Home mechanics and small garages lift engines out of vehicles with a workshop crane. An engine rarely hangs level, and it must be tipped to clear the gearbox tunnel and then levelled again to meet its mounts. One person has to do this while the full weight hangs on the crane.

They need an engine load leveler with chains: a device that hangs from the crane's hook, holds the engine at four lifting eyes, and lets a hand change its tilt smoothly under load. The setting must stay when the hand lets go. Engines differ in length and balance, so the load points must be adjustable and the centre of gravity may lie well off the middle.

It is used a few times a month in an oily, sometimes damp workshop, and is lifted into place by hand. Crane height is short. Cost matters a good deal, as buyers compare prices, but not at the expense of safe lifting.

| Need | Target or limit |
|---|---|
| Rated load | 900 kg |
| Static overload | 1.5 times rated, no lasting bend |
| Own mass | 7 kg at most |
| Overall width; height, hanging | 600 mm; 600 mm at most |
| Centre of gravity off the middle, engine hung level at the widest spacing | 110 mm each way |
| Tilt range | 25° each way; regular work to 15° at rated load |
| Hand force, rated load at 15° | 150 N at most |
| Time from one extreme to the other | 2 minutes at most |
| Spacing of the load points | widest at least 280 mm; adjustable by at least 50 mm |
| Crane hook to fit | rounded section, 18 mm thick, 28 mm deep |
| Lifting eyes to fit | DIN 580 up to M16, ring section 14 mm |
| Yearly volume | 10,000 |

# The design

**What the load does**

1. *Load cases.* 900 kg is 8.83 kN. With the engine centred, each end of the spreader takes 4.4 kN. With the centre of gravity far to one side, one end takes almost everything, so chains, hooks and their pins are sized for that case. At 15° the weight pulls along the spreader with 8.83 × sin 15° = 2.3 kN. I size the adjustment for 2.9 kN, to cover friction in the hanger.

**Changing the balance under load**

2. *Move the lift point, not the chains.* Shortening one pair of chains is cheaper. But one 37.5 mm link over a 280 mm spacing changes the tilt by 7.6°, in a jump, and only with the load down. A lift point that a screw moves along a beam is stepless.

3. *Keep the weight off the screw.* The hanger could hang from a nut on the screw alone. Over a 280 mm span the screw would then bend with 8830 × 280 / 4 = 618 N m and need a 26 mm root at 350 MPa, with the full weight rubbing in the thread. Instead the beam rests on a roller in the hanger, and the screw above it mainly pushes and pulls.

4. *Let the beam rock.* The nut is a trunnion in upright slots. As the beam tilts on the roller, the trunnion turns and rises. Level, it sits 85.5 mm above the roller's axis; the slots let it reach 103 mm, so the tilt ends at acos(85.5/103) = 34° to the hanger.

**The beam and what it rests on**

5. *Beam.* A flat bar on edge, 460 × 50 × 12 mm. The worst moment is with the load centred: 4415 N × 185 mm = 817 N m, or 163 MPa. Over the innermost hole it is 588 N m, but on less steel: 168 MPa. S355 yields at 2.1 times that; S235 would leave only 1.4. A 50 × 30 × 4 tube weighs about the same, but the roller would press on the middle of an unsupported 4 mm wall, and the hanger would have to be wider.

6. *Roller.* 42CrMo4, tread 28 mm, with 45° flanges that lead the beam back to the middle after slack. It turns on a bought PTFE-lined bush, which bears 8830 / (18 × 20) = 25 MPa and needs no grease. The beam's flat edge is 9 mm wide, so contact pressure reaches about 1600 MPa. The roller will wear off the paint and roll a track. That stays open: the beam needs a running edge of harder steel, or the roller a larger tread, which costs height.

7. *Hanger.* Two 4 mm S235 plates, held 22 mm apart by spacers on M12 bolts. Beside the slot they carry 8830 / (2 × 24 × 4) = 46 MPa. Two links of 10 mm wire hang the product on the crane; the opening left for its hook is 32 × 20 mm, 19.4 mm at the weld bead.

**A screw that is quick and still holds**

8. *Lead.* An M16 thread with 2 mm pitch would hold by itself, but 220 mm of travel takes 110 turns, nearly 4 minutes at 30 turns a minute. A 17 × 6 mm stub trapezoid covers the longest stroke, 266 mm from 25° one way to 25° the other, in 45 turns, about 90 seconds.

9. *Holding.* The lead angle is 7°, too steep for a greased thread alone. So the thrust goes onto plain greased faces on the brackets, not onto ball bearings. At friction 0.1 the thread drives back with 0.15 N mm per newton and the thrust face resists with 0.95. This holds down to a friction of about 0.055.

10. *Crank.* At friction 0.15, thread and thrust face together need 11 N m at 2.9 kN. A 100 mm crank makes that 110 N.

11. *Thrust path.* Each end of the screw carries an M12 nut outside its bracket, so the loaded length is always in tension. Roll pins through nut and screw pass only the torque. At the far end a sleeve lies between bracket and nut, and that nut sets 0.4 mm of end play.

**From the beam to the engine**

12. *Spacing.* Each shackle has three holes 29 mm apart, for spacings from 254 to 370 mm. A fourth hole, further in, takes only the stop bolt.

13. *Shackles.* At the end of the travel one shackle takes 8.83 × 307 / 370 = 7.3 kN. Its 10 mm pin bends with half of that on a 9 mm lever: 33 N m, 336 MPa, against 940 MPa yield for class 10.9. The pin is plain across the jaw, so no thread lies where it bends most.

14. *Chain legs.* Four legs of five links in 8 mm wire, each with a forged hook. Every further link adds 37.5 mm of height. Links and hook share one boron steel, so a whole leg can be hardened and proof loaded together. Sprung latches keep slack hooks on their eyes and carry no load.

15. *End stops.* A hanger that runs into a shackle or its chain only swings it aside. So an M12 bolt sits in the next hole inward of each shackle, with washers that bring its head and nut into the path of the hanger plates. Level, it catches them after 122 mm; on a 400 mm beam that would be 92 mm, short of the 110 mm for the centre of gravity. At 25° it catches them after about 133 mm, 8 mm before the hanging chain. Cranked on, the hanger leans over the bolt and lifts the load: at rated load the first turn takes about 110 N, the second twice that, which bends the bolt to about 220 MPa.

**Making 10,000 a year**

- Beam: sawn from stock flat bar, drilled in a jig, powder coated. At 12 mm it is too thick to punch well.
- Hanger plates, crank arm: pierced and blanked, so webs and holes are wider than the sheet.
- Brackets: strap bent round a mandrel, legs drilled in line, then quenched and tempered.
- Screw, roller: turned from bar sold tempered, so nothing warps in a quench.
- Trunnion nut, spacers, sleeve: turned from bar.
- End nut, crank nut, grip spindle, shackle pins: cold headed.
- Hooks, shackles: drop forged, with draft and one parting plane.
- Links: bent through their neighbour and butt welded in a straight side.
- Latches: progressive die. Latch springs: coiled wire. Grip: injection moulded.
- Bought: M12, M10 and M6 fasteners, roll pins, rivets, bush.

**Order of assembly**

1. Run the trunnion nut onto the screw from its open far end. Slide on the brackets and bolt them to the beam. Bolt a stop into the second hole from each end.
2. Fit sleeve, end nut and the crank with its welded nut. Tighten the crank nut on its shoulder, set the end nut on a 0.4 mm feeler, drill through nuts and screw, drive in the pins.
3. Press the bush into the roller. Close the hanger plates over trunnion, roller, spacers and top links.
4. Close, weld, harden, plate and proof load the chain legs, then rivet on springs and latches.
5. Hang two legs in each shackle and pin it to the beam. Fit the grip, grease, and run through the travel.

**Check against the brief**

- Rated load: shown by calculation for plumb legs, apart from the track that the roller presses into the beam's edge. Legs that spread to eyes on both sides of the engine pull harder, which must be worked out; then to be proved by a load test.
- Overload of 1.5: to be tested. The beam has 2.1 to yield, the pins 2.8. The most stressed pieces are the top links' crowns (50 N m, about 510 MPa) and the shackle bows (3.66 kN × 8 mm, up to 485 MPa), both in hardened steel. That is at rated load; at 1.5 times they reach about 765 and 730 MPa, so their temper must be specified to yield above that. The track in the beam's edge will deepen.
- Mass: met by calculation, about 6.7 kg; with only 0.3 kg left, the product must be weighed against the 7 kg.
- Width and height: met, 595 and about 533 mm, of 600 mm each.
- Centre of gravity: met, 122 mm each way against 110, with the shackles in the outer holes. Each step to a narrower spacing takes 14.5 mm of that, down to 64 mm each way at 254 mm.
- Tilt: met only in part. The hanger allows 34°, but the load must also balance there. At 25° the leaning hanger meets the stop bolt after about 133 mm of travel. 133 mm / tan 25° gives 285 mm, and about 100 mm of that goes to the leveler itself: 58 mm from the screw down to the shackle pins, the rest to the hanger's own lean. So a centred engine reaches 25° only if its centre of gravity lies at most about 185 mm below the lifting eyes; deeper or unbalanced engines miss it. That is with the shackles in the outer holes: each step to a narrower spacing takes 14.5 mm / tan 25° = 31 mm of this depth, down to about 61 mm at 254 mm. A 400 mm beam would end at about 120 mm in its outer holes. Whether 185 mm, and 61 mm at the narrowest spacing, is enough, the buyer must say; if not, the leveler's own 100 mm must shrink, as the width has only 5 mm left. At 15° the slots also bend the screw, to about 140 MPa. At 30° the weight alone brings 425 MPa, about 0.6 of yield, so full load at steep tilt is for rare use. That is with a 14 mm root; one of 12 mm would come to 675 MPa, 0.9 of yield.
- Hand force: met by calculation, 110 N of 150; to be confirmed by test.
- Time: met, about 90 seconds of 120.
- Spacing: met, 370 mm at the widest against 280, 116 mm of adjustment against 50.
- Crane hook: met, its 18 × 28 mm section enters 19.4 × 32 mm.
- Lifting eyes: met for M16, whose 14 mm ring lies in a 21 mm seat. Missed for the smallest: an M8 eye has a 20 mm bore and does not go over the hook's bend, which is 21.5 mm deep. The bend must be forged slim enough for that bore, and its strength worked out anew.
- Holding the setting: to be tested with the chosen grease, since a very slippery one could let the screw creep.
- Damp: not shown. Most pieces are plated or painted, but the roller bares the beam's edge, and end nut and roll pins are only blackened; their greasing must be specified and tested for rust.
- Cost: not costed; the price of a piece at 10,000 a year must be worked out before release.

One more weak spot: the user must move each stop bolt along with its shackle. A shackle that goes one hole inward finds the bolt in its way, but one that goes two holes inward can leave it behind. The hanger then meets a shackle, which can swing. This is a soft stop, and the user must stop cranking when it touches. Such care is no safeguard: bolt and shackle must be linked, so that they only move together.

**A hook too thick and a tilt that falls short**

The model that follows has neither the slimmer hook nor a tilt of 25° for engines deeper than 185 mm, or than 61 mm at the narrowest spacing. Both hold up its release until the brief is met or the buyer has answered. So do the beam's soft edge and the unlinked stop bolts, until they are changed.

design.py (build123d, millimetres) builds the pieces and their assembly, and ends with product, the parts list, where each made piece names the folder of its shop programs. Its other words: bodies: what moves as one, the first standing still; joins: how the copies of a body hold; joints: a tree, each at 0 in the pose drawn; stops: copies that meet at the end of a range; couples: gears, screws, belts and cables; followers: pushed along until they touch; springs: their two ends; order: each copy with the way it comes from, and how far; show: about six seconds of the product at work; stands: false if it is held, hung or bolted down; mounted: what a wall, door or bench holds; set: formed after fitting; carries: the load of its use; yearly: how many are made in a year; spec: the ratings, loads, sizes and flows of such a product; turn: leaves its place by turning; lead: screwed in along its way.

FILE: design.py
"""Engine load leveler, 900 kg: a crank and lead screw shift the beam on a roller in its hanger."""
from math import acos, degrees, radians, sin, tan

from build123d import *


RATED_N = 8830
UP = (Align.CENTER, Align.CENTER, Align.MIN)
DOWN = (Align.CENTER, Align.CENTER, Align.MAX)

# Beam; heights count from its lower edge
BEAM_L, BEAM_H, BEAM_Z = 460, 50, 302
BEAM_T, BEAM_R = 12, 1.5  # the round edges slide off the roller's flanges
SHACKLE_X, SHACKLE_STEP, SHACKLE_HOLE, SHACKLE_HOLE_Z = 185, 29, 13.5, 15
SHACKLE_HOLES_X = [side * (SHACKLE_X - i * SHACKLE_STEP) for side in (-1, 1) for i in range(4)]  # the innermost only for a stop
STOP_X, STOP_AF = SHACKLE_X - SHACKLE_STEP, 18  # an ISO 4017 M12 bolt of class 8.8 in the next hole inward of each shackle

# Brackets, on ISO 4017 M10 bolts of class 8.8, tightened to 45 N m
BRACKET_X, STRAP_W, STRAP_T, LOOP_D = 214, 25, 4, 18
BRACKET_BOLTS_Z = (11.5, 38.5)
M10_HOLE = 10.5  # ISO 273 fine, so that the thrust can't cock a loop on the screw
COAT_ROOM = 0.2  # for the beam's powder, in its bolt holes and between the legs
KNEE_R = 10  # between loop and leg
LOOP_R, LEG_Y = (LOOP_D + STRAP_T) / 2, (BEAM_T + COAT_ROOM + STRAP_T) / 2
KNEE_ANGLE = degrees(acos((LEG_Y + KNEE_R) / (LOOP_R + KNEE_R)))
KNEE_DROP = (LOOP_R + KNEE_R) * sin(radians(KNEE_ANGLE))

# Lead screw: right-hand stub trapezoid 17 x 6, with ISO 261 M12 ends; the thread is open at the far end, where its nut goes on
SCREW_H, SCREW_D, ROOT_D, LEAD, THREAD_ANGLE, ROOT_W = 71.5, 17, 14, 6, 30, 2.8
RUNOUT_X, RUNOUT_D, RUNOUT_W = 210, 13.8, 9  # in the loop at the crank end
THREAD_CHAMFER = (SCREW_D - RUNOUT_D) / 2
END_D, END_PITCH, RELIEF_D, RELIEF_W, END_CHAMFER = 12, 1.75, 9.6, 3.5, 1.2
SLEEVE_D, SLEEVE_L = 24, 11
SLEEVE_BORE, END_PLAY, END_ADJUST = 17.25, 0.4, 2  # the end nut is set on a feeler gauge, clear of its shoulder
HEX_AF, HEX_L, ROLL_PIN_D = 24, 17, 4  # ISO 272 spanner size
COLLAR_D = {"crank": 23, "far": 21}  # the necks beside the hexagons are thrust collars of the nuts, wider than the screw
COLLAR_L = {"crank": 3.5, "far": 1.5}
PIN_TILT = {"crank": 30, "far": 15}
THRUST_X = BRACKET_X + (STRAP_W + END_PLAY) / 2
NUT_SEAT = {"crank": THRUST_X, "far": THRUST_X + SLEEVE_L}
SHOULDER = {"crank": NUT_SEAT["crank"], "far": NUT_SEAT["far"] - END_ADJUST}
TIP = {end: NUT_SEAT[end] + COLLAR_L[end] + HEX_L for end in NUT_SEAT}

# Crank
CRANK_R, ARM_T, ARM_HUB_R, ARM_TIP_R, M6_HOLE = 100, 5, 14, 8.5, 6.4
SPIGOT_D, SPIGOT_L, ARM_HOLE = 17, 2, 17.2  # the nut's spigot centres the arm, and a fillet weld rings the hole above it
GRIP_L = 87
GRIP_SHAPE = [(10.25, 0.5), (10, 6), (8.6, 19), (10.6, 38), (13, 60), (11.8, 75), (9, GRIP_L - 0.5)]
GRIP_BORE, GRIP_CORE, GRIP_SEAT, BORE_DRAFT, CORE_DRAFT = 10.4, 14, 36, 0.5, 1
SPINDLE_D, SPINDLE_L, SPINDLE_HEAD_D, SPINDLE_HEAD_H = 10, GRIP_SEAT + 0.6, 13, 4
STUD_D, STUD_PITCH, STUD_L = 6, 1, 15

# Hanger, on ISO 4017 M12 bolts of class 8.8, tightened to 25 N m
PLATE_L, PLATE_W, PLATE_CROWN, PLATE_CORNER, BOLT_SPAN, M12_HOLE = 200, 50, 4.5, 2, 160, 13
SLOT_L, SLOT_W, SLOT_RISE = 51, 26, 10
PLATE_T, PLATE_GAP, WASHER_D, WASHER_T = 4, 22, 24, 2.5
BUSH_BORE, BUSH_D, BUSH_L = 18, 20, 20  # ISO 3547 wrapped bush, PTFE lined, in an H7 seat
SPACER_D, SPACER_BORE = BUSH_BORE - 0.08, 12.2
ROLLER_D, ROLLER_L, FLANGE_D, FLANGE_EDGE, TREAD_W = 28, PLATE_GAP - 0.4, 35, 0.1, 14
FLANK = (FLANGE_D - ROLLER_D) / 2
TRUNNION_D, TRUNNION_CHAMFER = 25, 1.5
BARREL_D, BARREL_L = 28, PLATE_GAP - 0.6  # its shoulders keep the nut square between the plates
TRUNNION_L, NUT_BORE, NUT_MAJOR, NUT_ROOT_W = 36, 14.5, 17.5, 2.5
EDGE = 0.4  # chamfer of the turned rings

# Links: wire, inside length, outside width; the butt weld leaves a bead on one side
TOP_WIRE, TOP_PITCH, TOP_W = 10, 42, 40
WIRE, PITCH, LINK_W = 8, 37.5, 35
BEAD_H, BEAD_W, TOP_TWIST = 0.6, 2, 85
SPLAY = (12, 6, 2, 1, 0)  # the two chains of a shackle lean on each other
TWIST = {-1: (180, 248, 136, 208, 96), 1: (0, 75, 330, 40, 288)}

# Shackles with an M10 screw pin, whose tab takes a spike or a locking wire
BOW_D, BOW_DROP, LUG_D, PIN_D, PIN_PITCH, PIN_CHAMFER = 8.5, 25, 17, 10, 1.5, 1
BOW_R, LUG_Y, WAIST_R = 15, 12, 15  # the bow widens below the jaw, so that two links lie in its crown
LUG_T, LUG_DRAFT, PIN_HOLE, TAPPED_Y = 11.5, 8, 10.5, 7.8  # the thread begins inside the front lug
PIN_L, PIN_THREAD_L, PIN_COLLAR_D, PIN_COLLAR_H, TAB_T, TAB_H, TAB_HOLE = 35, 10.7, 15, 3, 6, 9, 4  # plain across the jaw
WAIST_ANGLE = degrees(acos((LUG_Y + WAIST_R) / (BOW_R + WAIST_R)))
WAIST_DROP = BOW_DROP - (BOW_R + WAIST_R) * sin(radians(WAIST_ANGLE))
PIN_SEAT = LUG_Y + LUG_T / 2 - PIN_HOLE / 2 * tan(radians(LUG_DRAFT))

# Hook, about the middle of its eye; each section is inner edge, outer edge, thickness
EYE_R, EYE_WIRE, FORGE_DRAFT = 11, 8, 7
HOOK_SECTIONS = [
    ((10, -8), (-11.8, -8), 4.5), ((7, -11.5), (-10.8, -11.5), 7.5), ((4.3, -15.5), (-11.6, -15.5), 9.5),
    ((2.7, -22), (-14, -20.5), 11), ((1.3, -33), (-18, -28), 11.5), ((-3.3, -42.5), (-23, -36.5), 12),
    ((-6.9, -50), (-27.7, -48), 12), ((-7, -58), (-27.5, -63.5), 12), ((-3.3, -63.5), (-16.5, -80), 12),
    ((3.3, -65.5), (3.3, -87), 12), ((10, -63.5), (21, -80), 11.5), ((15, -57), (29.5, -65.5), 10.5),
    ((18.8, -49.5), (31, -54), 9), ((22.5, -43.8), (31.5, -47.3), 7.2), ((26.3, -39.5), (32.3, -41.7), 5.5)]
SECTION_SHAPE = [(0, 0), (0.04, 1.1), (0.1, 1.2), (0.8, 1), (0.97, 0.8), (1, 0)]  # a rounded trapezoid, drafted from the parting
PIVOT, BOSS_R, WEB_TOP, WEB_BACK = (8.2, -22), 4, -10, -2
RIVET_D, RIVET_HOLE, RIVET_HEAD_D, RIVET_HEAD_H, RIVET_BORE, RIVET_RIM_D = 4, 4.2, 7.5, 1.4, 2.8, 5.8
BOSS_T = 4

# Latch: a folded channel, measured from its rivet; it shuts behind the 14 ring of a DIN 580 M16 eye
LATCH_L, LATCH_BACK, LATCH_TIP, CHEEK_R, LATCH_LEAN, LATCH_SWING = 27.5, 6, 3.5, 4.2, 14.5, 54.6
LATCH_T, LATCH_W, LATCH_BEND, NOTCH_R, NOTCH_DEPTH = 1, 18.5, 0.8, 6, 0.8

# Double torsion spring; leg and bridge lean from plumb by these angles
SPRING_WIRE, COIL_R, COIL_PITCH, SPRING_LEG, SPRING_ARM, BRIDGE_W, BRIDGE_R = 0.8, 3.7, 0.85, 12, 10, 5.6, 2
LEG_LEAN, ARM_LEAN, PRELOAD = 18.8, 14, 45
COIL_WRAP = 5.5 * 360 - LEG_LEAN - ARM_LEAN
COIL_H = COIL_PITCH * COIL_WRAP / 360

# Heights in the product
SCREW_Z = BEAM_Z + SCREW_H
ROLLER_Z = BEAM_Z - ROLLER_D / 2
TOP_BOLT_Z = ROLLER_Z + BOLT_SPAN
TOP_CROWN_Z = TOP_BOLT_Z - SPACER_D / 2 + TOP_PITCH + TOP_WIRE / 2
PIN_Z = BEAM_Z + SHACKLE_HOLE_Z - (SHACKLE_HOLE - PIN_D) / 2
TRAVEL = STOP_X - STOP_AF / 2 - PLATE_W / 2
TRUNNION_TOP_Z = ROLLER_Z + BOLT_SPAN / 2 + SLOT_RISE + (SLOT_L - TRUNNION_D) / 2
TILT = degrees(acos((SCREW_Z - ROLLER_Z) / (TRUNNION_TOP_Z - ROLLER_Z)))


def beam_holes():
    return [(x, SHACKLE_HOLE_Z, SHACKLE_HOLE) for x in SHACKLE_HOLES_X] + [
        (x, z, M10_HOLE + COAT_ROOM) for x in (-BRACKET_X, BRACKET_X) for z in BRACKET_BOLTS_Z]


def make_beam():
    with BuildPart() as beam:
        with BuildSketch(Plane.XZ):
            Rectangle(BEAM_L, BEAM_H, align=(Align.CENTER, Align.MIN))
            for x, z, d in beam_holes():
                with Locations((x, z)):
                    Circle(d / 2, mode=Mode.SUBTRACT)
        extrude(amount=BEAM_T / 2, both=True)
        fillet(beam.edges().filter_by(Axis.X), BEAM_R)
    return beam.part


def make_bracket():
    with BuildPart() as bracket:
        with BuildLine(Plane.YZ) as strap:
            leg = Line((-LEG_Y, -SCREW_H), (-LEG_Y, -KNEE_DROP))
            knee = JernArc(leg @ 1, leg % 1, KNEE_R, KNEE_ANGLE)
            loop = JernArc(knee @ 1, knee % 1, LOOP_R, -180 - 2 * KNEE_ANGLE)
            JernArc(loop @ 1, loop % 1, KNEE_R, KNEE_ANGLE)
            Line((LEG_Y, -KNEE_DROP), (LEG_Y, -SCREW_H))
        with BuildSketch(Plane((0, -LEG_Y, -SCREW_H))):
            Rectangle(STRAP_W, STRAP_T)
        sweep(path=strap.wire())
        with Locations(*[(0, 0, z - SCREW_H) for z in BRACKET_BOLTS_Z]):
            Cylinder(M10_HOLE / 2, 4 * LEG_Y, rotation=(90, 0, 0), mode=Mode.SUBTRACT)
    return bracket.part


def make_hanger_plate():
    x, y = PLATE_W / 2, PLATE_L / 2 - PLATE_CROWN
    with BuildPart() as plate:
        with BuildSketch() as outline:
            with BuildLine():
                for s in (1, -1):
                    ThreePointArc((-x, s * y), (0, s * PLATE_L / 2), (x, s * y))
                    Line((s * x, -y), (s * x, y))
            make_face()
            fillet(outline.vertices(), PLATE_CORNER)
            with GridLocations(0, BOLT_SPAN, 1, 2):
                Circle(M12_HOLE / 2, mode=Mode.SUBTRACT)
            with Locations((0, SLOT_RISE)):
                SlotOverall(SLOT_L, SLOT_W, rotation=90, mode=Mode.SUBTRACT)
        extrude(amount=PLATE_T)
    return plate.part


def thread_turns(floor_d, mouth_d, floor_w, length, phase=0):
    """The trapezoid groove along z, turn by turn, over a length that is centred on the origin."""
    mouth_w = floor_w + abs(mouth_d - floor_d) * tan(radians(THREAD_ANGLE / 2))
    with BuildPart() as turn:
        with BuildLine() as path:
            Helix(LEAD, LEAD, floor_d / 2)
        with BuildSketch(Plane.XZ):
            Polygon((floor_d / 2, -floor_w / 2), (mouth_d / 2, -mouth_w / 2),
                    (mouth_d / 2, mouth_w / 2), (floor_d / 2, floor_w / 2), align=None)
        sweep(path=path.wire(), is_frenet=True)
    count = round(length / LEAD / 2) + 1
    return [Pos(0, 0, (i + phase) * LEAD) * turn.part for i in range(-count, count - (phase > 0))]


def screw_end(end):
    """The nut's seat at that end of the screw: z points outward, y along the roll pin."""
    return Rot(0, 0, -PIN_TILT[end]) * Rot(0, 180 * (end == "crank"), 0) * Pos(0, 0, NUT_SEAT[end])


def pin_place(end):
    return Pos(0, 0, COLLAR_L[end] + HEX_L / 2) * Rot(90, 0, 0)


def stud_profile(end):
    """Radius and distance from the middle, from the shoulder to the tip."""
    shoulder, tip = SHOULDER[end], TIP[end]
    return [(0, shoulder), (RELIEF_D / 2, shoulder), (RELIEF_D / 2, shoulder + RELIEF_W), (END_D / 2, shoulder + RELIEF_W),
            (END_D / 2, tip - END_CHAMFER), (END_D / 2 - END_CHAMFER, tip), (0, tip)]


def make_lead_screw():
    groove = thread_turns(ROOT_D, SCREW_D + 1, ROOT_W, 2 * SHOULDER["far"])
    with BuildPart() as screw:
        with Locations((0, 0, -RUNOUT_X)):
            Cylinder(SCREW_D / 2, RUNOUT_X + SHOULDER["far"], align=UP)
        chamfer(screw.edges().filter_by(GeomType.CIRCLE), THREAD_CHAMFER)
        add(groove, mode=Mode.SUBTRACT)
        with Locations((0, 0, -RUNOUT_X)):
            Cylinder(RUNOUT_D / 2, RUNOUT_W, align=DOWN)
        with Locations((0, 0, -SHOULDER["crank"])):  # the journal, whose shoulder seats the crank nut
            Cylinder(SCREW_D / 2, SHOULDER["crank"] - RUNOUT_X - RUNOUT_W, align=UP)
        with BuildSketch(Plane.XZ):
            Polygon(*stud_profile("far"), align=None)
            Polygon(*[(r, -z) for r, z in reversed(stud_profile("crank"))], align=None)
        revolve(axis=Axis.Z)
        with Locations(*[screw_end(end) * pin_place(end) for end in TIP]):
            Cylinder(ROLL_PIN_D / 2, SCREW_D, mode=Mode.SUBTRACT)
    return screw.part


def make_trunnion_nut():
    groove = thread_turns(NUT_MAJOR, NUT_BORE - 1, NUT_ROOT_W, BARREL_D + LEAD, phase=0.5)
    with BuildPart() as nut:
        Cylinder(TRUNNION_D / 2, TRUNNION_L, rotation=(90, 0, 0))
        chamfer(nut.edges().filter_by(GeomType.CIRCLE), TRUNNION_CHAMFER)
        Cylinder(BARREL_D / 2, BARREL_L, rotation=(90, 0, 0))
        Hole(NUT_BORE / 2)
        add(groove, mode=Mode.SUBTRACT)
    return nut.part


def ring(outside, bore, length, edge=EDGE):
    with BuildPart() as part:
        Cylinder(outside / 2, length)
        chamfer(part.edges().filter_by(GeomType.CIRCLE), edge)
        Hole(bore / 2)
    return part.part


def make_sleeve():
    return ring(SLEEVE_D, SLEEVE_BORE, SLEEVE_L)


def make_spacer():
    return ring(SPACER_D, SPACER_BORE, PLATE_GAP)


def make_roller():
    blank = ring(FLANGE_D, BUSH_D, ROLLER_L, FLANGE_EDGE)
    with BuildPart() as roller:
        add(blank)
        with BuildSketch(Plane.XZ):  # flanks of 45 degrees reach out to the plates, and lead the beam back onto the tread
            Polygon((ROLLER_D / 2, -TREAD_W / 2), (FLANGE_D / 2, -TREAD_W / 2 - FLANK),
                    (FLANGE_D / 2, TREAD_W / 2 + FLANK), (ROLLER_D / 2, TREAD_W / 2), align=None)
        revolve(axis=Axis.Z, mode=Mode.SUBTRACT)
    return roller.part


def make_roller_bush():
    return ring(BUSH_D, BUSH_BORE, BUSH_L)


def hexagon_rim(flats, height):
    """The turned outline that chamfers a hexagon's corners at 30 degrees."""
    face, rim = flats / 2 - 0.2, 0.58 * flats
    drop = (rim - face) * tan(radians(30))
    return [(face, 0), (rim, drop), (rim, height - drop), (face, height)]


def hexagon(flats, height):
    with BuildPart() as part:
        with BuildSketch():
            RegularPolygon(flats / 2, 6, major_radius=False)
        extrude(amount=height)
        with BuildSketch(Plane.XZ):
            Polygon((0, 0), *hexagon_rim(flats, height), (0, height), align=None)
        revolve(axis=Axis.Z, mode=Mode.INTERSECT)
    return part.part


def make_end_nut(end="far"):
    body = Pos(0, 0, COLLAR_L[end]) * hexagon(HEX_AF, HEX_L)
    with BuildPart() as nut:
        Cylinder(COLLAR_D[end] / 2, COLLAR_L[end], align=UP)
        add(body)
        Hole(END_D / 2)
        with Locations(pin_place(end)):
            Hole(ROLL_PIN_D / 2)
    return nut.part


def make_crank_nut():
    body = make_end_nut("crank")
    with BuildPart() as nut:
        add(body)
        with Locations((0, 0, COLLAR_L["crank"] + HEX_L)):
            Cylinder(SPIGOT_D / 2, SPIGOT_L, align=UP)
        Hole(END_D / 2)
    return nut.part


def make_crank_arm():
    side = Vector(1, 0).rotate(Axis.Z, degrees(acos((ARM_HUB_R - ARM_TIP_R) / CRANK_R)))
    hub, tip = side * ARM_HUB_R, side * ARM_TIP_R + (CRANK_R, 0)
    with BuildPart() as arm:
        with BuildSketch():
            Polygon((hub.X, -hub.Y), (tip.X, -tip.Y), tip, hub, align=None)
            for x, r, hole in ((0, ARM_HUB_R, ARM_HOLE), (CRANK_R, ARM_TIP_R, M6_HOLE)):
                with Locations((x, 0)):
                    Circle(r)
                    Circle(hole / 2, mode=Mode.SUBTRACT)
        extrude(amount=ARM_T)
    return arm.part


def grip_core(past=0):
    """The stepped, drafted hollow of the grip; past lengthens it at both ends."""
    slope, flare = tan(radians(BORE_DRAFT)), tan(radians(CORE_DRAFT))
    with BuildPart() as core:
        with BuildSketch(Plane.XZ):
            Polygon((0, -past), (GRIP_BORE / 2 - past * slope, -past), (GRIP_BORE / 2 + GRIP_SEAT * slope, GRIP_SEAT),
                    (GRIP_CORE / 2, GRIP_SEAT), (GRIP_CORE / 2 + (GRIP_L + past - GRIP_SEAT) * flare, GRIP_L + past),
                    (0, GRIP_L + past), align=None)
        revolve(axis=Axis.Z)
    return core.part


def make_grip(cored=True):
    core = grip_core()
    with BuildPart() as grip:
        with BuildSketch(Plane.XZ) as outline:
            with BuildLine():
                Spline(*GRIP_SHAPE)
                Polyline(GRIP_SHAPE[-1], (0, GRIP_L), (0, 0), GRIP_SHAPE[0])
            make_face()
            fillet(outline.vertices().sort_by(Axis.X)[-2:], 0.6)
        revolve(axis=Axis.Z)
        if cored:
            add(core, mode=Mode.SUBTRACT)
    return grip.part


def make_grip_spindle():
    with BuildPart() as spindle:
        with Locations((0, 0, SPINDLE_L)):
            Cylinder(SPINDLE_HEAD_D / 2, SPINDLE_HEAD_H, align=UP)
        chamfer(spindle.edges().filter_by(GeomType.CIRCLE), EDGE)
        Cylinder(SPINDLE_D / 2, SPINDLE_L, align=UP)
        Cylinder(STUD_D / 2, STUD_L, align=DOWN)
        chamfer(spindle.edges().sort_by(Axis.Z)[0], 2 * EDGE)
    return spindle.part


def link(wire, pitch, width):
    """A link that hangs from the middle of its upper crown."""
    leg_x, middle = (width - wire) / 2, -(pitch + wire) / 2
    with BuildPart() as part:
        with Locations((leg_x, 0, middle)):
            Cylinder(wire / 2 + BEAD_H, BEAD_W)
        fillet(part.edges().filter_by(GeomType.CIRCLE), 0.5)
        with BuildSketch(mode=Mode.PRIVATE) as centre_line:
            with Locations((0, middle)):
                SlotOverall(pitch + wire, width - wire, rotation=90)
        with BuildSketch(Plane((leg_x, 0, -leg_x))):
            Circle(wire / 2)
        sweep(path=Plane.XZ * centre_line.wire())
    return part.part


def make_top_link():
    return link(TOP_WIRE, TOP_PITCH, TOP_W)


def make_chain_link():
    return link(WIRE, PITCH, LINK_W)


def make_shackle(drilled=True):
    rim = LUG_T / 2 - LUG_D / 2 * tan(radians(LUG_DRAFT))
    with BuildPart() as shackle:
        with BuildLine(Plane.YZ) as bow:
            leg = Line((-LUG_Y, 0), (-LUG_Y, -WAIST_DROP))
            waist = JernArc(leg @ 1, leg % 1, WAIST_R, -WAIST_ANGLE)
            crown = JernArc(waist @ 1, waist % 1, BOW_R, 180 + 2 * WAIST_ANGLE)
            JernArc(crown @ 1, crown % 1, WAIST_R, -WAIST_ANGLE)
            Line((LUG_Y, -WAIST_DROP), (LUG_Y, 0))
        with BuildSketch(Plane((0, -LUG_Y, 0))):
            Circle(BOW_D / 2)
        sweep(path=bow.wire())
        with BuildSketch() as lugs:
            with GridLocations(0, 2 * LUG_Y, 1, 2):
                Polygon((0, -LUG_T / 2), (LUG_D / 2, -rim), (LUG_D / 2, rim), (0, LUG_T / 2), align=None)
            fillet(lugs.vertices().group_by(Axis.X)[-1], 2.5)
        revolve(axis=Axis.Y)
        if drilled:
            Cylinder(PIN_D / 2, 2 * LUG_Y, rotation=(90, 0, 0), align=UP, mode=Mode.SUBTRACT)
            with Locations((0, -TAPPED_Y)):
                Cylinder(PIN_HOLE / 2, PIN_L, rotation=(-90, 0, 0), align=UP, mode=Mode.SUBTRACT)
    return shackle.part


def make_shackle_pin():
    with BuildPart() as pin:
        Cylinder(PIN_D / 2, PIN_L, align=DOWN)
        chamfer(pin.edges().sort_by(Axis.Z)[0], PIN_CHAMFER)
        Cylinder(PIN_COLLAR_D / 2, PIN_COLLAR_H, align=UP)
        with BuildSketch(Plane.XY.offset(PIN_COLLAR_H)):
            Circle(PIN_COLLAR_D / 2)
            Rectangle(TAB_T, 2 * PIN_COLLAR_D, mode=Mode.INTERSECT)
        extrude(amount=TAB_H)
        with Locations(Pos(0, 0, PIN_COLLAR_H + TAB_H / 2) * Rot(0, 90, 0)):
            Hole(TAB_HOLE / 2)
    return pin.part


def make_hook(drilled=True):
    x, y = PIVOT
    with BuildPart() as hook:
        for inner, outer, thick in HOOK_SECTIONS:
            across = Vector(outer) - Vector(inner)
            with BuildSketch(Plane(inner, x_dir=across, z_dir=across.cross(Vector(0, 0, 1)))):
                with BuildLine():
                    for half in (thick / 2, -thick / 2):
                        Bezier(*[(u * across.length, v * half) for u, v in SECTION_SHAPE])
                make_face()
        loft()
        tip = hook.faces().filter_by(GeomType.PLANE).sort_by(Axis.X)[-1].edges().sort_by(Axis.Z)[-1]
        revolve(Face(tip.close()), Axis(inner, -across), 180)
        Torus(EYE_R, EYE_WIRE / 2, rotation=(0, 0, 90))
        with BuildSketch():  # the latch's boss and its web up to the eye
            with BuildLine():
                boss = CenterArc(PIVOT, BOSS_R, -90, 115)
                Polyline(boss @ 1, (x - 0.5, WEB_TOP), (WEB_BACK, WEB_TOP), (WEB_BACK, y - BOSS_R), boss @ 0)
            make_face()
        extrude(amount=BOSS_T / 2, both=True, taper=FORGE_DRAFT)
        if drilled:
            with Locations(PIVOT):
                Hole(RIVET_HOLE / 2)
    return hook.part


def latch_cheek():
    """The latch from the side, hanging from its rivet."""
    with BuildSketch() as cheek:
        with BuildLine():
            ear = CenterArc((0, 0), CHEEK_R, 0, 211)
            flank = TangentArc(ear @ 1, (LATCH_BACK - LATCH_TIP, -0.8 * LATCH_L), tangent=ear % 1)
            Polyline(flank @ 1, (LATCH_BACK - LATCH_TIP, -LATCH_L), (LATCH_BACK, -LATCH_L), (LATCH_BACK, 0), ear @ 0)
        make_face()
    return cheek.sketch


def make_latch():
    cheek = latch_cheek()
    with BuildPart() as latch:
        extrude(cheek, amount=LATCH_W / 2, both=True)
        fillet(latch.edges().filter_by(Axis.Y).group_by(Axis.X)[-1], LATCH_BEND + LATCH_T)
        with BuildSketch(Plane.XZ):
            with Locations((LATCH_BACK - LATCH_T, 0)):
                RectangleRounded(LATCH_L, LATCH_W - 2 * LATCH_T, LATCH_BEND, align=(Align.MAX, Align.CENTER))
        extrude(amount=LATCH_L, both=True, mode=Mode.SUBTRACT)
        with Locations(Pos(0, NOTCH_DEPTH - NOTCH_R - LATCH_L) * Rot(0, 90, 0)):  # seats on the hook's tip
            Hole(NOTCH_R)
        Hole(RIVET_HOLE / 2)
    return latch.part


def make_latch_spring():
    coil = Rot(0, 0, LEG_LEAN) * Helix(COIL_PITCH, COIL_H, COIL_R, (0, 0, -BRIDGE_W / 2 - COIL_H))
    leg = Edge.make_line(coil @ 0 + Vector(0, -SPRING_LEG).rotate(Axis.Z, LEG_LEAN), coil @ 0)
    corner = coil @ 1 + Vector(0, -SPRING_ARM).rotate(Axis.Z, -ARM_LEAN)
    bridge = FilletPolyline(coil @ 1, corner, (corner.X, corner.Y, 0), radius=BRIDGE_R)
    half = [leg, *[coil.trim(i / 8, (i + 1) / 8) for i in range(8)], *bridge.edges()]
    with BuildPart() as spring:
        with BuildSketch(Plane(leg @ 0, z_dir=leg % 0)):
            Circle(SPRING_WIRE / 2)
        sweep(path=Wire(half + [edge.mirror(Plane.XY) for edge in half]))
    return spring.part


def make_bolt(d, length, flats, height):
    head = hexagon(flats, height)
    with BuildPart() as bolt:
        Cylinder(d / 2, length, align=DOWN)
        chamfer(bolt.edges().sort_by(Axis.Z)[0], 0.6)
        add(head)
    return bolt.part


def make_nut(d, flats, height):
    body = hexagon(flats, height)
    with BuildPart() as nut:
        add(body)
        Hole(d / 2)
    return nut.part


def make_lock_nut(d, flats, height, overall):
    body = hexagon(flats, height)
    with BuildPart() as nut:  # ISO 7040
        add(body)
        with Locations((0, 0, height)):
            Cone(0.47 * flats, 0.4 * flats, overall - height, align=UP)
        Hole(d / 2)
    return nut.part


def make_washer():
    with BuildPart() as washer:  # ISO 7089
        Cylinder(WASHER_D / 2, WASHER_T, align=UP)
        Hole(M12_HOLE / 2)
    return washer.part


def make_roll_pin():
    with BuildPart() as pin:  # ISO 8752, as fitted
        Cylinder(ROLL_PIN_D / 2, HEX_AF)
        Hole(ROLL_PIN_D / 2 - 0.8)
        with Locations((0, ROLL_PIN_D / 2)):
            Box(0.4, ROLL_PIN_D, HEX_AF, mode=Mode.SUBTRACT)
    return pin.part


def make_rivet():
    z = LATCH_W / 2
    with BuildPart() as rivet:  # DIN 6791, its hollow end rolled over
        with BuildSketch(Plane.XZ):
            with BuildLine():
                dome = TangentArc((0, -z - RIVET_HEAD_H), (RIVET_HEAD_D / 2, -z), tangent=(1, 0))
                rim = TangentArc((RIVET_BORE / 2, z), (RIVET_RIM_D / 2, z), tangent=(0, 1))
                Polyline(dome @ 1, (RIVET_D / 2, -z), (RIVET_D / 2, z), rim @ 1)
                Polyline(rim @ 0, (RIVET_BORE / 2, z - LATCH_T), (0, z - 2 * LATCH_T), dome @ 0)
            make_face()
        revolve(axis=Axis.Z)
    return rivet.part


def hang_chain(x, side):
    """The places of five links and their hook, on the front (-1) or rear (1) of the shackle at x."""
    seat, y = BOW_R - (BOW_D + WIRE) / 2, WIRE / 2 + 0.02
    crown, places = Vector(x, side * y, PIN_Z - BOW_DROP - (seat**2 - y**2) ** 0.5), []
    for splay, next_splay, twist in zip(SPLAY, (*SPLAY[1:], 0), TWIST[side]):
        places.append(Pos(crown) * Rot(side * splay, 0, 0) * Rot(0, 0, -twist))
        crown += Vector(0, 0, -PITCH - WIRE).rotate(Axis.X, side * splay)
        crown += Vector(0, 0, WIRE).rotate(Axis.X, side * (splay + next_splay) / 2)
    return places, Pos(crown - (0, 0, EYE_R)) * Rot(0, 0, 180 * (x > 0)) * Rot(90, 0, 0)


def point(place, *xyz):
    return list((place * Pos(*xyz)).position)


chains = [hang_chain(x, side) for x in (-SHACKLE_X, SHACKLE_X) for side in (-1, 1)]
link_places = [place for places, _ in chains for place in places]
hook_places = [place for _, place in chains]
pivots = [place * Pos(*PIVOT) for place in hook_places]
screw_axis = Pos(0, 0, SCREW_Z) * Rot(0, 90, 0)
arm_place = screw_axis * Rot(180, 0, 0) * Pos(0, 0, TIP["crank"])
spindle_place = arm_place * Pos(CRANK_R, 0, ARM_T)
FRONT, REAR = Rot(90, 0, 0), Rot(-90, 0, 0)
bracket_bolts = [Pos(x, 0, BEAM_Z + z) * Rot(0, turn, 0) for (x, z, _), turn in zip(beam_holes()[-4:], (0, 0, 45, 30))]
hanger_bolts = [Pos(0, 0, ROLLER_Z), Pos(0, 0, TOP_BOLT_Z) * Rot(0, 30, 0)]
BRACKET_FACE, PLATE_FACE = LEG_Y + STRAP_T / 2, PLATE_GAP / 2 + PLATE_T
STOP_FACE = BEAM_T / 2 + WASHER_T  # the washers bring head and nut into the path of the hanger plates
stop_bolts = [Pos(x, 0, BEAM_Z + SHACKLE_HOLE_Z) * Rot(0, 30, 0) for x in (-STOP_X, STOP_X)]
washer_places = [place * Pos(0, PLATE_FACE) * REAR for place in hanger_bolts] + [
    place * Pos(0, y) * way for y, way in ((-BEAM_T / 2, FRONT), (BEAM_T / 2, REAR)) for place in stop_bolts]

if __name__ == "__main__":
    top_link, plate, spacer, bracket = make_top_link(), make_hanger_plate(), make_spacer(), make_bracket()
    shackle, shackle_pin, chain_link = make_shackle(), make_shackle_pin(), make_chain_link()
    hook, latch, latch_spring, rivet = make_hook(), make_latch(), make_latch_spring(), make_rivet()
    bolt_m12, nut_m12, washer = make_bolt(12, 50, 18, 7.5), make_lock_nut(12, 18, 10.8, 14.4), make_washer()
    stop_bolt = make_bolt(12, 35, STOP_AF, 7.5)
    bolt_m10, nut_m10, roll_pin = make_bolt(10, 35, 16, 6.4), make_lock_nut(10, 16, 8.4, 11.4), make_roll_pin()
    assembly = Compound(children=[
        Pos(0, 0, TOP_CROWN_Z + TOP_PITCH) * Rot(0, 0, TOP_TWIST) * top_link,  # Top link-1
        Pos(0, 0, TOP_CROWN_Z) * top_link,  # Top link-2
        *[Pos(0, y, ROLLER_Z + BOLT_SPAN / 2) * FRONT * plate for y in (-PLATE_GAP / 2, PLATE_FACE)],  # Hanger plate
        *[place * FRONT * spacer for place in hanger_bolts],  # Spacer
        *[place * Pos(0, -PLATE_FACE) * FRONT * bolt_m12 for place in hanger_bolts],  # Hanger bolt
        *[place * washer for place in washer_places],  # Washer
        *[place * Pos(0, PLATE_FACE + WASHER_T) * REAR * nut_m12 for place in hanger_bolts],  # Hanger nut
        hanger_bolts[0] * FRONT * make_roller(),  # Roller-1
        hanger_bolts[0] * FRONT * make_roller_bush(),  # Roller bush-1
        screw_axis * make_trunnion_nut(),  # Trunnion nut-1
        Pos(0, 0, BEAM_Z) * make_beam(),  # Beam-1
        *[Pos(x, 0, SCREW_Z) * bracket for x in (-BRACKET_X, BRACKET_X)],  # Bracket
        *[place * Pos(0, -BRACKET_FACE) * FRONT * bolt_m10 for place in bracket_bolts],  # Bracket bolt
        *[place * Pos(0, BRACKET_FACE) * REAR * nut_m10 for place in bracket_bolts],  # Bracket nut
        *[place * Pos(0, -STOP_FACE) * FRONT * stop_bolt for place in stop_bolts],  # Stop bolt
        *[place * Pos(0, STOP_FACE) * REAR * nut_m12 for place in stop_bolts],  # Stop nut
        screw_axis * make_lead_screw(),  # Lead screw-1
        screw_axis * Pos(0, 0, THRUST_X + SLEEVE_L / 2) * make_sleeve(),  # Sleeve-1
        screw_axis * screw_end("far") * make_end_nut(),  # End nut-1
        screw_axis * screw_end("crank") * make_crank_nut(),  # Crank nut-1
        *[screw_axis * screw_end(end) * pin_place(end) * roll_pin for end in TIP],  # Roll pin
        arm_place * make_crank_arm(),  # Crank arm-1
        spindle_place * make_grip_spindle(),  # Grip spindle-1
        spindle_place * Pos(0, 0, (SPINDLE_L - GRIP_SEAT) / 2) * make_grip(),  # Grip-1
        arm_place * Pos(CRANK_R, 0) * Rot(180, 0, 0) * make_nut(STUD_D, 10, 5.2),  # Grip nut-1
        *[Pos(x, 0, PIN_Z) * shackle for x in (-SHACKLE_X, SHACKLE_X)],  # Shackle
        *[Pos(x, PIN_SEAT, PIN_Z) * REAR * shackle_pin for x in (-SHACKLE_X, SHACKLE_X)],  # Shackle pin
        *[place * chain_link for place in link_places],  # Chain link
        *[place * hook for place in hook_places],  # Hook
        *[place * Rot(0, 0, LATCH_LEAN) * latch for place in pivots],  # Latch
        *[place * latch_spring for place in pivots],  # Latch spring
        *[place * rivet for place in pivots],  # Rivet
    ])


def made(name, material, finish="zinc steel", **more):
    return {name: {"folder": name.lower().replace(" ", "_"), "material": material, "finish": finish, **more}}


def thread(male, d, pitch, start, end):
    return {"male": male, "d": d, "pitch": pitch, "from": start, "to": end}


def copies(name, count):
    return [f"{name}-{i + 1}" for i in range(count)]


def joint(name, kind, on, moves, at, axis, **more):
    return {"name": name, "type": kind, "on": on, "moves": moves, "at": at, "axis": axis, **more}


def put(names, way, travel):
    return {"put": [names] if isinstance(names, str) else names, "from": way, "travel": travel}


def weld_in(name):
    # A link is bent through its neighbour and butt welded while soft; the whole chain is then hardened, plated and proof loaded
    return {"put": [name], "in_place": "opened"}


def leg_steps(n):
    """The links are closed one by one from the hook's eye upward; the latch goes on after the furnace and the bath."""
    pivot = Plane(pivots[n - 1])
    return {"group": f"leg {n}", "steps": [
        {"put": [f"Hook-{n}"]}, *[weld_in(f"Chain link-{5 * n - i}") for i in range(5)],
        put(f"Latch spring-{n}", list(pivot.x_dir), 12), put(f"Latch-{n}", [pivot.x_dir.X, 0, 2], 60), put(f"Rivet-{n}", list(-pivot.z_dir), 25)]}


def tilted(angle):
    """Under a tilted load the hanger leans part of the way, and the chains stay plumb."""
    lean = angle * (SCREW_Z - ROLLER_Z) / BOLT_SPAN
    return {"hanger swing": lean, "tilt.turn": angle - lean, "shackle swing 1": -angle, "shackle swing 2": -angle}


X, Y, Z, LEFT, AHEAD, BELOW = [1, 0, 0], [0, 1, 0], [0, 0, 1], [-1, 0, 0], [0, -1, 0], [0, 0, -1]
LEGS = (1, 2, 3, 4)
CRANK_RANGE = TRAVEL / LEAD * 360

product = {
    "name": "Engine load leveler, 900 kg",
    "yearly": 10000,
    "pieces": {
        **made("Beam", "structural steel S355", "#a00010 paint"),
        **made("Hanger plate", "mild steel S235", "#a00010 paint"),
        **made("Bracket", "steel C45"),
        **made("Spacer", "steel C45", "nickel"),
        **made("Roller", "alloy steel 42CrMo4"),  # like the screw, from bar that is sold quenched and tempered
        **made("Trunnion nut", "free-cutting steel 11SMnPb30"),
        **made("Lead screw", "alloy steel 42CrMo4", threads=[
            thread(True, END_D, END_PITCH, point(screw_end(e), 0, 0, SHOULDER[e] + RELIEF_W - NUT_SEAT[e]),
                   point(screw_end(e), 0, 0, COLLAR_L[e] + HEX_L)) for e in TIP]),
        **made("Sleeve", "free-cutting steel 11SMnPb30"),
        **made("End nut", "cold-heading steel C10C", "blackened steel", threads=[thread(False, END_D, END_PITCH, [0, 0, 0], [0, 0, COLLAR_L["far"] + HEX_L])]),
        **made("Crank nut", "cold-heading steel C10C", threads=[thread(False, END_D, END_PITCH, [0, 0, 0], [0, 0, COLLAR_L["crank"] + HEX_L + SPIGOT_L])]),
        **made("Crank arm", "structural steel S355"),
        **made("Grip spindle", "bolt steel 23MnB4", threads=[thread(True, STUD_D, STUD_PITCH, [0, 0, -2 * STUD_PITCH], [0, 0, -STUD_L])]),
        **made("Grip", "PP", "black plastic"),
        **made("Top link", "bolt steel 23MnB4"),
        **made("Chain link", "bolt steel 23MnB4"),
        **made("Shackle", "alloy steel 42CrMo4", threads=[thread(False, PIN_D, PIN_PITCH, [0, -PIN_SEAT, 0], [0, -TAPPED_Y, 0])]),
        **made("Shackle pin", "bolt steel 23MnB4", threads=[thread(True, PIN_D, PIN_PITCH, [0, 0, PIN_THREAD_L - PIN_L], [0, 0, -PIN_L])]),
        **made("Hook", "bolt steel 23MnB4"),  # the links' steel, so that one temper suits the whole leg
        **made("Latch", "structural steel S355"),
        **made("Latch spring", "stainless spring steel 301", "stainless steel"),
        "Hanger bolt": {"bought": "ISO4017 M12x50"},
        "Hanger nut": {"bought": "ISO7040 M12"},
        "Washer": {"bought": "ISO7089 M12"},
        "Roller bush": {"bought": "wrapped plain bush ISO 3547 18 x 20 x 20, steel backed, PTFE lined", "material": "steel DC01", "finish": "zinc steel"},
        "Bracket bolt": {"bought": "ISO4017 M10x35"},
        "Bracket nut": {"bought": "ISO7040 M10"},
        "Stop bolt": {"bought": "ISO4017 M12x35"},
        "Stop nut": {"bought": "ISO7040 M12"},
        "Grip nut": {"bought": "ISO4032 M6"},  # fitted with threadlocker
        "Roll pin": {"bought": "slotted spring pin ISO 8752 4 x 24", "material": "spring steel", "finish": "blackened steel"},
        "Rivet": {"bought": "semi-tubular rivet DIN 6791 4 x 21", "material": "cold-heading steel C10C", "finish": "zinc steel", "set": True},
    },
    "bodies": {
        "crane link": ["Top link-1"],
        "top link": ["Top link-2"],
        "hanger": [c for name in ("Hanger plate", "Spacer", "Hanger bolt", "Washer", "Hanger nut") for c in copies(name, 2)],
        "roller": ["Roller-1", "Roller bush-1"],
        "trunnion": ["Trunnion nut-1"],
        "beam": ["Beam-1", *copies("Bracket", 2), *copies("Bracket bolt", 4), *copies("Bracket nut", 4),
                 *copies("Stop bolt", 2), *copies("Stop nut", 2), *copies("Washer", 6)[2:]],
        "screw": ["Lead screw-1", "Sleeve-1", "End nut-1", "Crank nut-1",  # the sleeve may slip on either face
                  *copies("Roll pin", 2), "Crank arm-1", "Grip spindle-1", "Grip nut-1"],
        "grip": ["Grip-1"],
        **{f"shackle {n}": [f"Shackle-{n}", f"Shackle pin-{n}"] for n in (1, 2)},
        **{f"link {i + 1}": [f"Chain link-{i + 1}"] for i in range(len(link_places))},
        **{f"hook {n}": [f"Hook-{n}", f"Latch spring-{n}"] for n in LEGS},
        **{f"latch {n}": [f"Latch-{n}", f"Rivet-{n}"] for n in LEGS},
    },
    "joins": [
        ["Crank arm-1", "Crank nut-1", "weld"],  # MAG, a 2.5 fillet in the arm's hole and one under the hexagon; the beads are not drawn
        ["Roller bush-1", "Roller-1", "press"],  # the bush is 0.05 larger when free
        # A roll pin is 4.4 to 4.6 free and is drawn squeezed; its hole is drilled at assembly, through nut and screw as one
        ["Roll pin-1", "Crank nut-1", "press"], ["Roll pin-1", "Lead screw-1", "press"],
        ["Roll pin-2", "End nut-1", "press"], ["Roll pin-2", "Lead screw-1", "press"],
        *[[f"Rivet-{n}", f"Latch-{n}", "stake"] for n in LEGS],
    ],
    "joints": [
        joint("top link swing", "ball", "crane link", "top link", [0, 0, TOP_CROWN_Z - TOP_WIRE / 2], Z, slack=True),
        joint("hanger swing", "hinge", "top link", "hanger", [0, 0, TOP_BOLT_Z], Y, slack=True),
        joint("roller", "hinge", "hanger", "roller", [0, 0, ROLLER_Z], Y),
        # The beam rocks on the roller, while the trunnion turns and rises in its slots.
        joint("tilt", "turn-slide", "hanger", "trunnion", [0, 0, SCREW_Z], Z, about=Y, holds_by="load",
              range={"turn": [-TILT, TILT], "slide": [0, TRUNNION_TOP_Z - SCREW_Z]}),
        # The beam rolls on the roller and the screw runs through the nut; an inner shackle hole shortens the travel
        joint("shift", "slide", "trunnion", "beam", [0, 0, SCREW_Z], X, range=[-TRAVEL, TRAVEL]),
        # Only the unloaded crank falls back; under load no hand is needed, as greased thread and thrust face together lock it
        joint("crank", "hinge", "beam", "screw", [0, 0, SCREW_Z], X, range=[-CRANK_RANGE, CRANK_RANGE], holds_by="hand"),
        joint("grip", "hinge", "screw", "grip", point(spindle_place, 0, 0, GRIP_SEAT / 2), X),
        *[joint(f"shackle swing {n}", "hinge", "beam", f"shackle {n}", [x, 0, PIN_Z], Y, slack=True) for n, x in ((1, -SHACKLE_X), (2, SHACKLE_X))],
        *[joint(f"link swing {i + 1}", "ball", f"link {i}" if i % 5 else f"shackle {i // 10 + 1}", f"link {i + 1}",
                point(place, 0, 0, -WIRE / 2), Z, slack=True) for i, place in enumerate(link_places)],
        *[joint(f"hook swing {n}", "ball", f"link {5 * n}", f"hook {n}", point(place, 0, EYE_R - EYE_WIRE / 2, 0), Z, slack=True)
          for n, place in zip(LEGS, hook_places)],
        *[joint(f"latch {n}", "hinge", f"hook {n}", f"latch {n}", list(place.position), list(-Plane(place).z_dir), range=[0, LATCH_SWING])
          for n, place in zip(LEGS, pivots)],
    ],
    "couples": [{"follows": "shift", "drive": "crank", "ratio": LEAD / 360, "between": ["Trunnion nut-1", "Lead screw-1"]},
                {"follows": "roller", "drive": "shift", "friction": True, "between": ["Roller-1", "Beam-1"]}],
    "followers": [{"joint": "tilt.slide", "between": ["Beam-1", "Roller-1"], "toward": -1}],
    "stops": [
        {"joint": "tilt.slide", "at": TRUNNION_TOP_Z - SCREW_Z, "between": ["Trunnion nut-1", "Hanger plate-1"]},
        {"joint": "shift", "at": TRAVEL, "between": ["Stop bolt-1", "Hanger plate-1"]},
        {"joint": "shift", "at": -TRAVEL, "between": ["Stop bolt-2", "Hanger plate-1"]},
        *[{"joint": f"latch {n}", "at": at, "between": [f"Latch-{n}", f"Hook-{n}"]} for n in LEGS for at in (0, LATCH_SWING)],
    ],
    "springs": [{"copy": f"Latch spring-{n}",
                 "from": [f"hook {n}", point(place * Rot(0, 0, -ARM_LEAN), -COIL_R, -SPRING_ARM, 0)],
                 "to": [f"latch {n}", point(place * Rot(0, 0, LEG_LEAN), COIL_R, -SPRING_LEG, BRIDGE_W / 2 + COIL_H)]}
                for n, place in zip(LEGS, pivots)],
    "order": [
        {"put": ["Lead screw-1"]},
        {**put("Trunnion nut-1", X, 275), "lead": LEAD, "at": [0, 0, SCREW_Z]},
        put("Bracket-1", LEFT, 60), put("Bracket-2", X, 70), put("Beam-1", BELOW, 60),
        put(copies("Bracket bolt", 4), AHEAD, 35), put(copies("Bracket nut", 4), Y, 15),
        *[step for n in (1, 2) for step in (
            {"group": f"stop {n}", "steps": [{"put": [f"Stop bolt-{n}"]}, put(f"Washer-{n + 2}", Y, 40)]}, put(f"@stop {n}", AHEAD, 40))],
        put(copies("Washer", 6)[4:], Y, 25), put(copies("Stop nut", 2), Y, 20),
        put("Sleeve-1", X, 35), put("End nut-1", X, 25),
        {"group": "crank", "steps": [{"put": ["Crank nut-1"]}, put("Crank arm-1", LEFT, 10)]}, put("@crank", LEFT, 30),
        *[put(f"Roll pin-{n}", list(Plane(screw_axis * screw_end(end) * pin_place(end)).z_dir), 30) for n, end in enumerate(TIP, 1)],
        {"group": "roller", "steps": [{"put": ["Roller-1"]}, put("Roller bush-1", Y, 20)]},
        put("@roller", BELOW, 10), put("Hanger plate-1", AHEAD, 20),
        put(copies("Hanger bolt", 2), AHEAD, 50), put(copies("Spacer", 2), Y, 50),
        {"group": "top chain", "steps": [{"put": ["Top link-2"]}, weld_in("Top link-1")]},
        put("@top chain", Y, 50),
        put("Hanger plate-2", Y, 30), put(copies("Washer", 2), Y, 20), put(copies("Hanger nut", 2), Y, 20),
        *[leg_steps(n) for n in LEGS],
        *[step for n in (1, 2) for step in (
            {"group": f"pair {n}", "steps": [
                {"put": [f"@leg {2 * n - 1}"]}, put(f"@leg {2 * n}", Y, 40),
                {"put": [f"Shackle-{n}"], "turn": {"at": [0, 0, PIN_Z - BOW_DROP], "axis": X, "angle": -90}, "path": [[0, 0, -7], [0, -60, 0]]}]},
            put(f"@pair {n}", BELOW, 40), put(f"Shackle pin-{n}", Y, 40))],
        {"group": "handle", "steps": [{"put": ["Grip-1"]}, put("Grip spindle-1", LEFT, 110)]}, put("@handle", LEFT, 20),
        put("Grip nut-1", X, 12),
    ],
    "show": [
        {"move": {f"latch {n}": LATCH_SWING for n in LEGS}, "seconds": 0.6},
        {"move": {f"latch {n}": 0 for n in LEGS}, "seconds": 0.4},
        {"move": {"crank": 2160, **tilted(12)}, "seconds": 1.7, "steady": True},
        {"move": {"crank": -2160, **tilted(-12)}, "seconds": 3.4, "steady": True},
    ],
    "carries": [{"on": copies("Hook", 4), "newtons": RATED_N}],  # at the end of the travel two hooks take over eight tenths
    "stands": False,
    "mounted": ["Top link-1"],  # it hangs loose on the crane's hook
    "spec": {
        "size": [595, None, 535], "grams": 6650,
        "mates": [["Top link-1", "crane hook eye 32 x 20"], ["End nut-1", "hexagon 24"], ["Hook-1", "hook seat 21"], ["Hook-1", "DIN 580 eye, ring 14"]],
        "work": [{"drive": "crank", "by": "arm", "out": "shift", "travel": 2 * TRAVEL, "newtons": 2900}],  # rated load, tilted 15 degrees
        "loads": [{"joint": "crank", "newton_metres": 20}],
    },
}
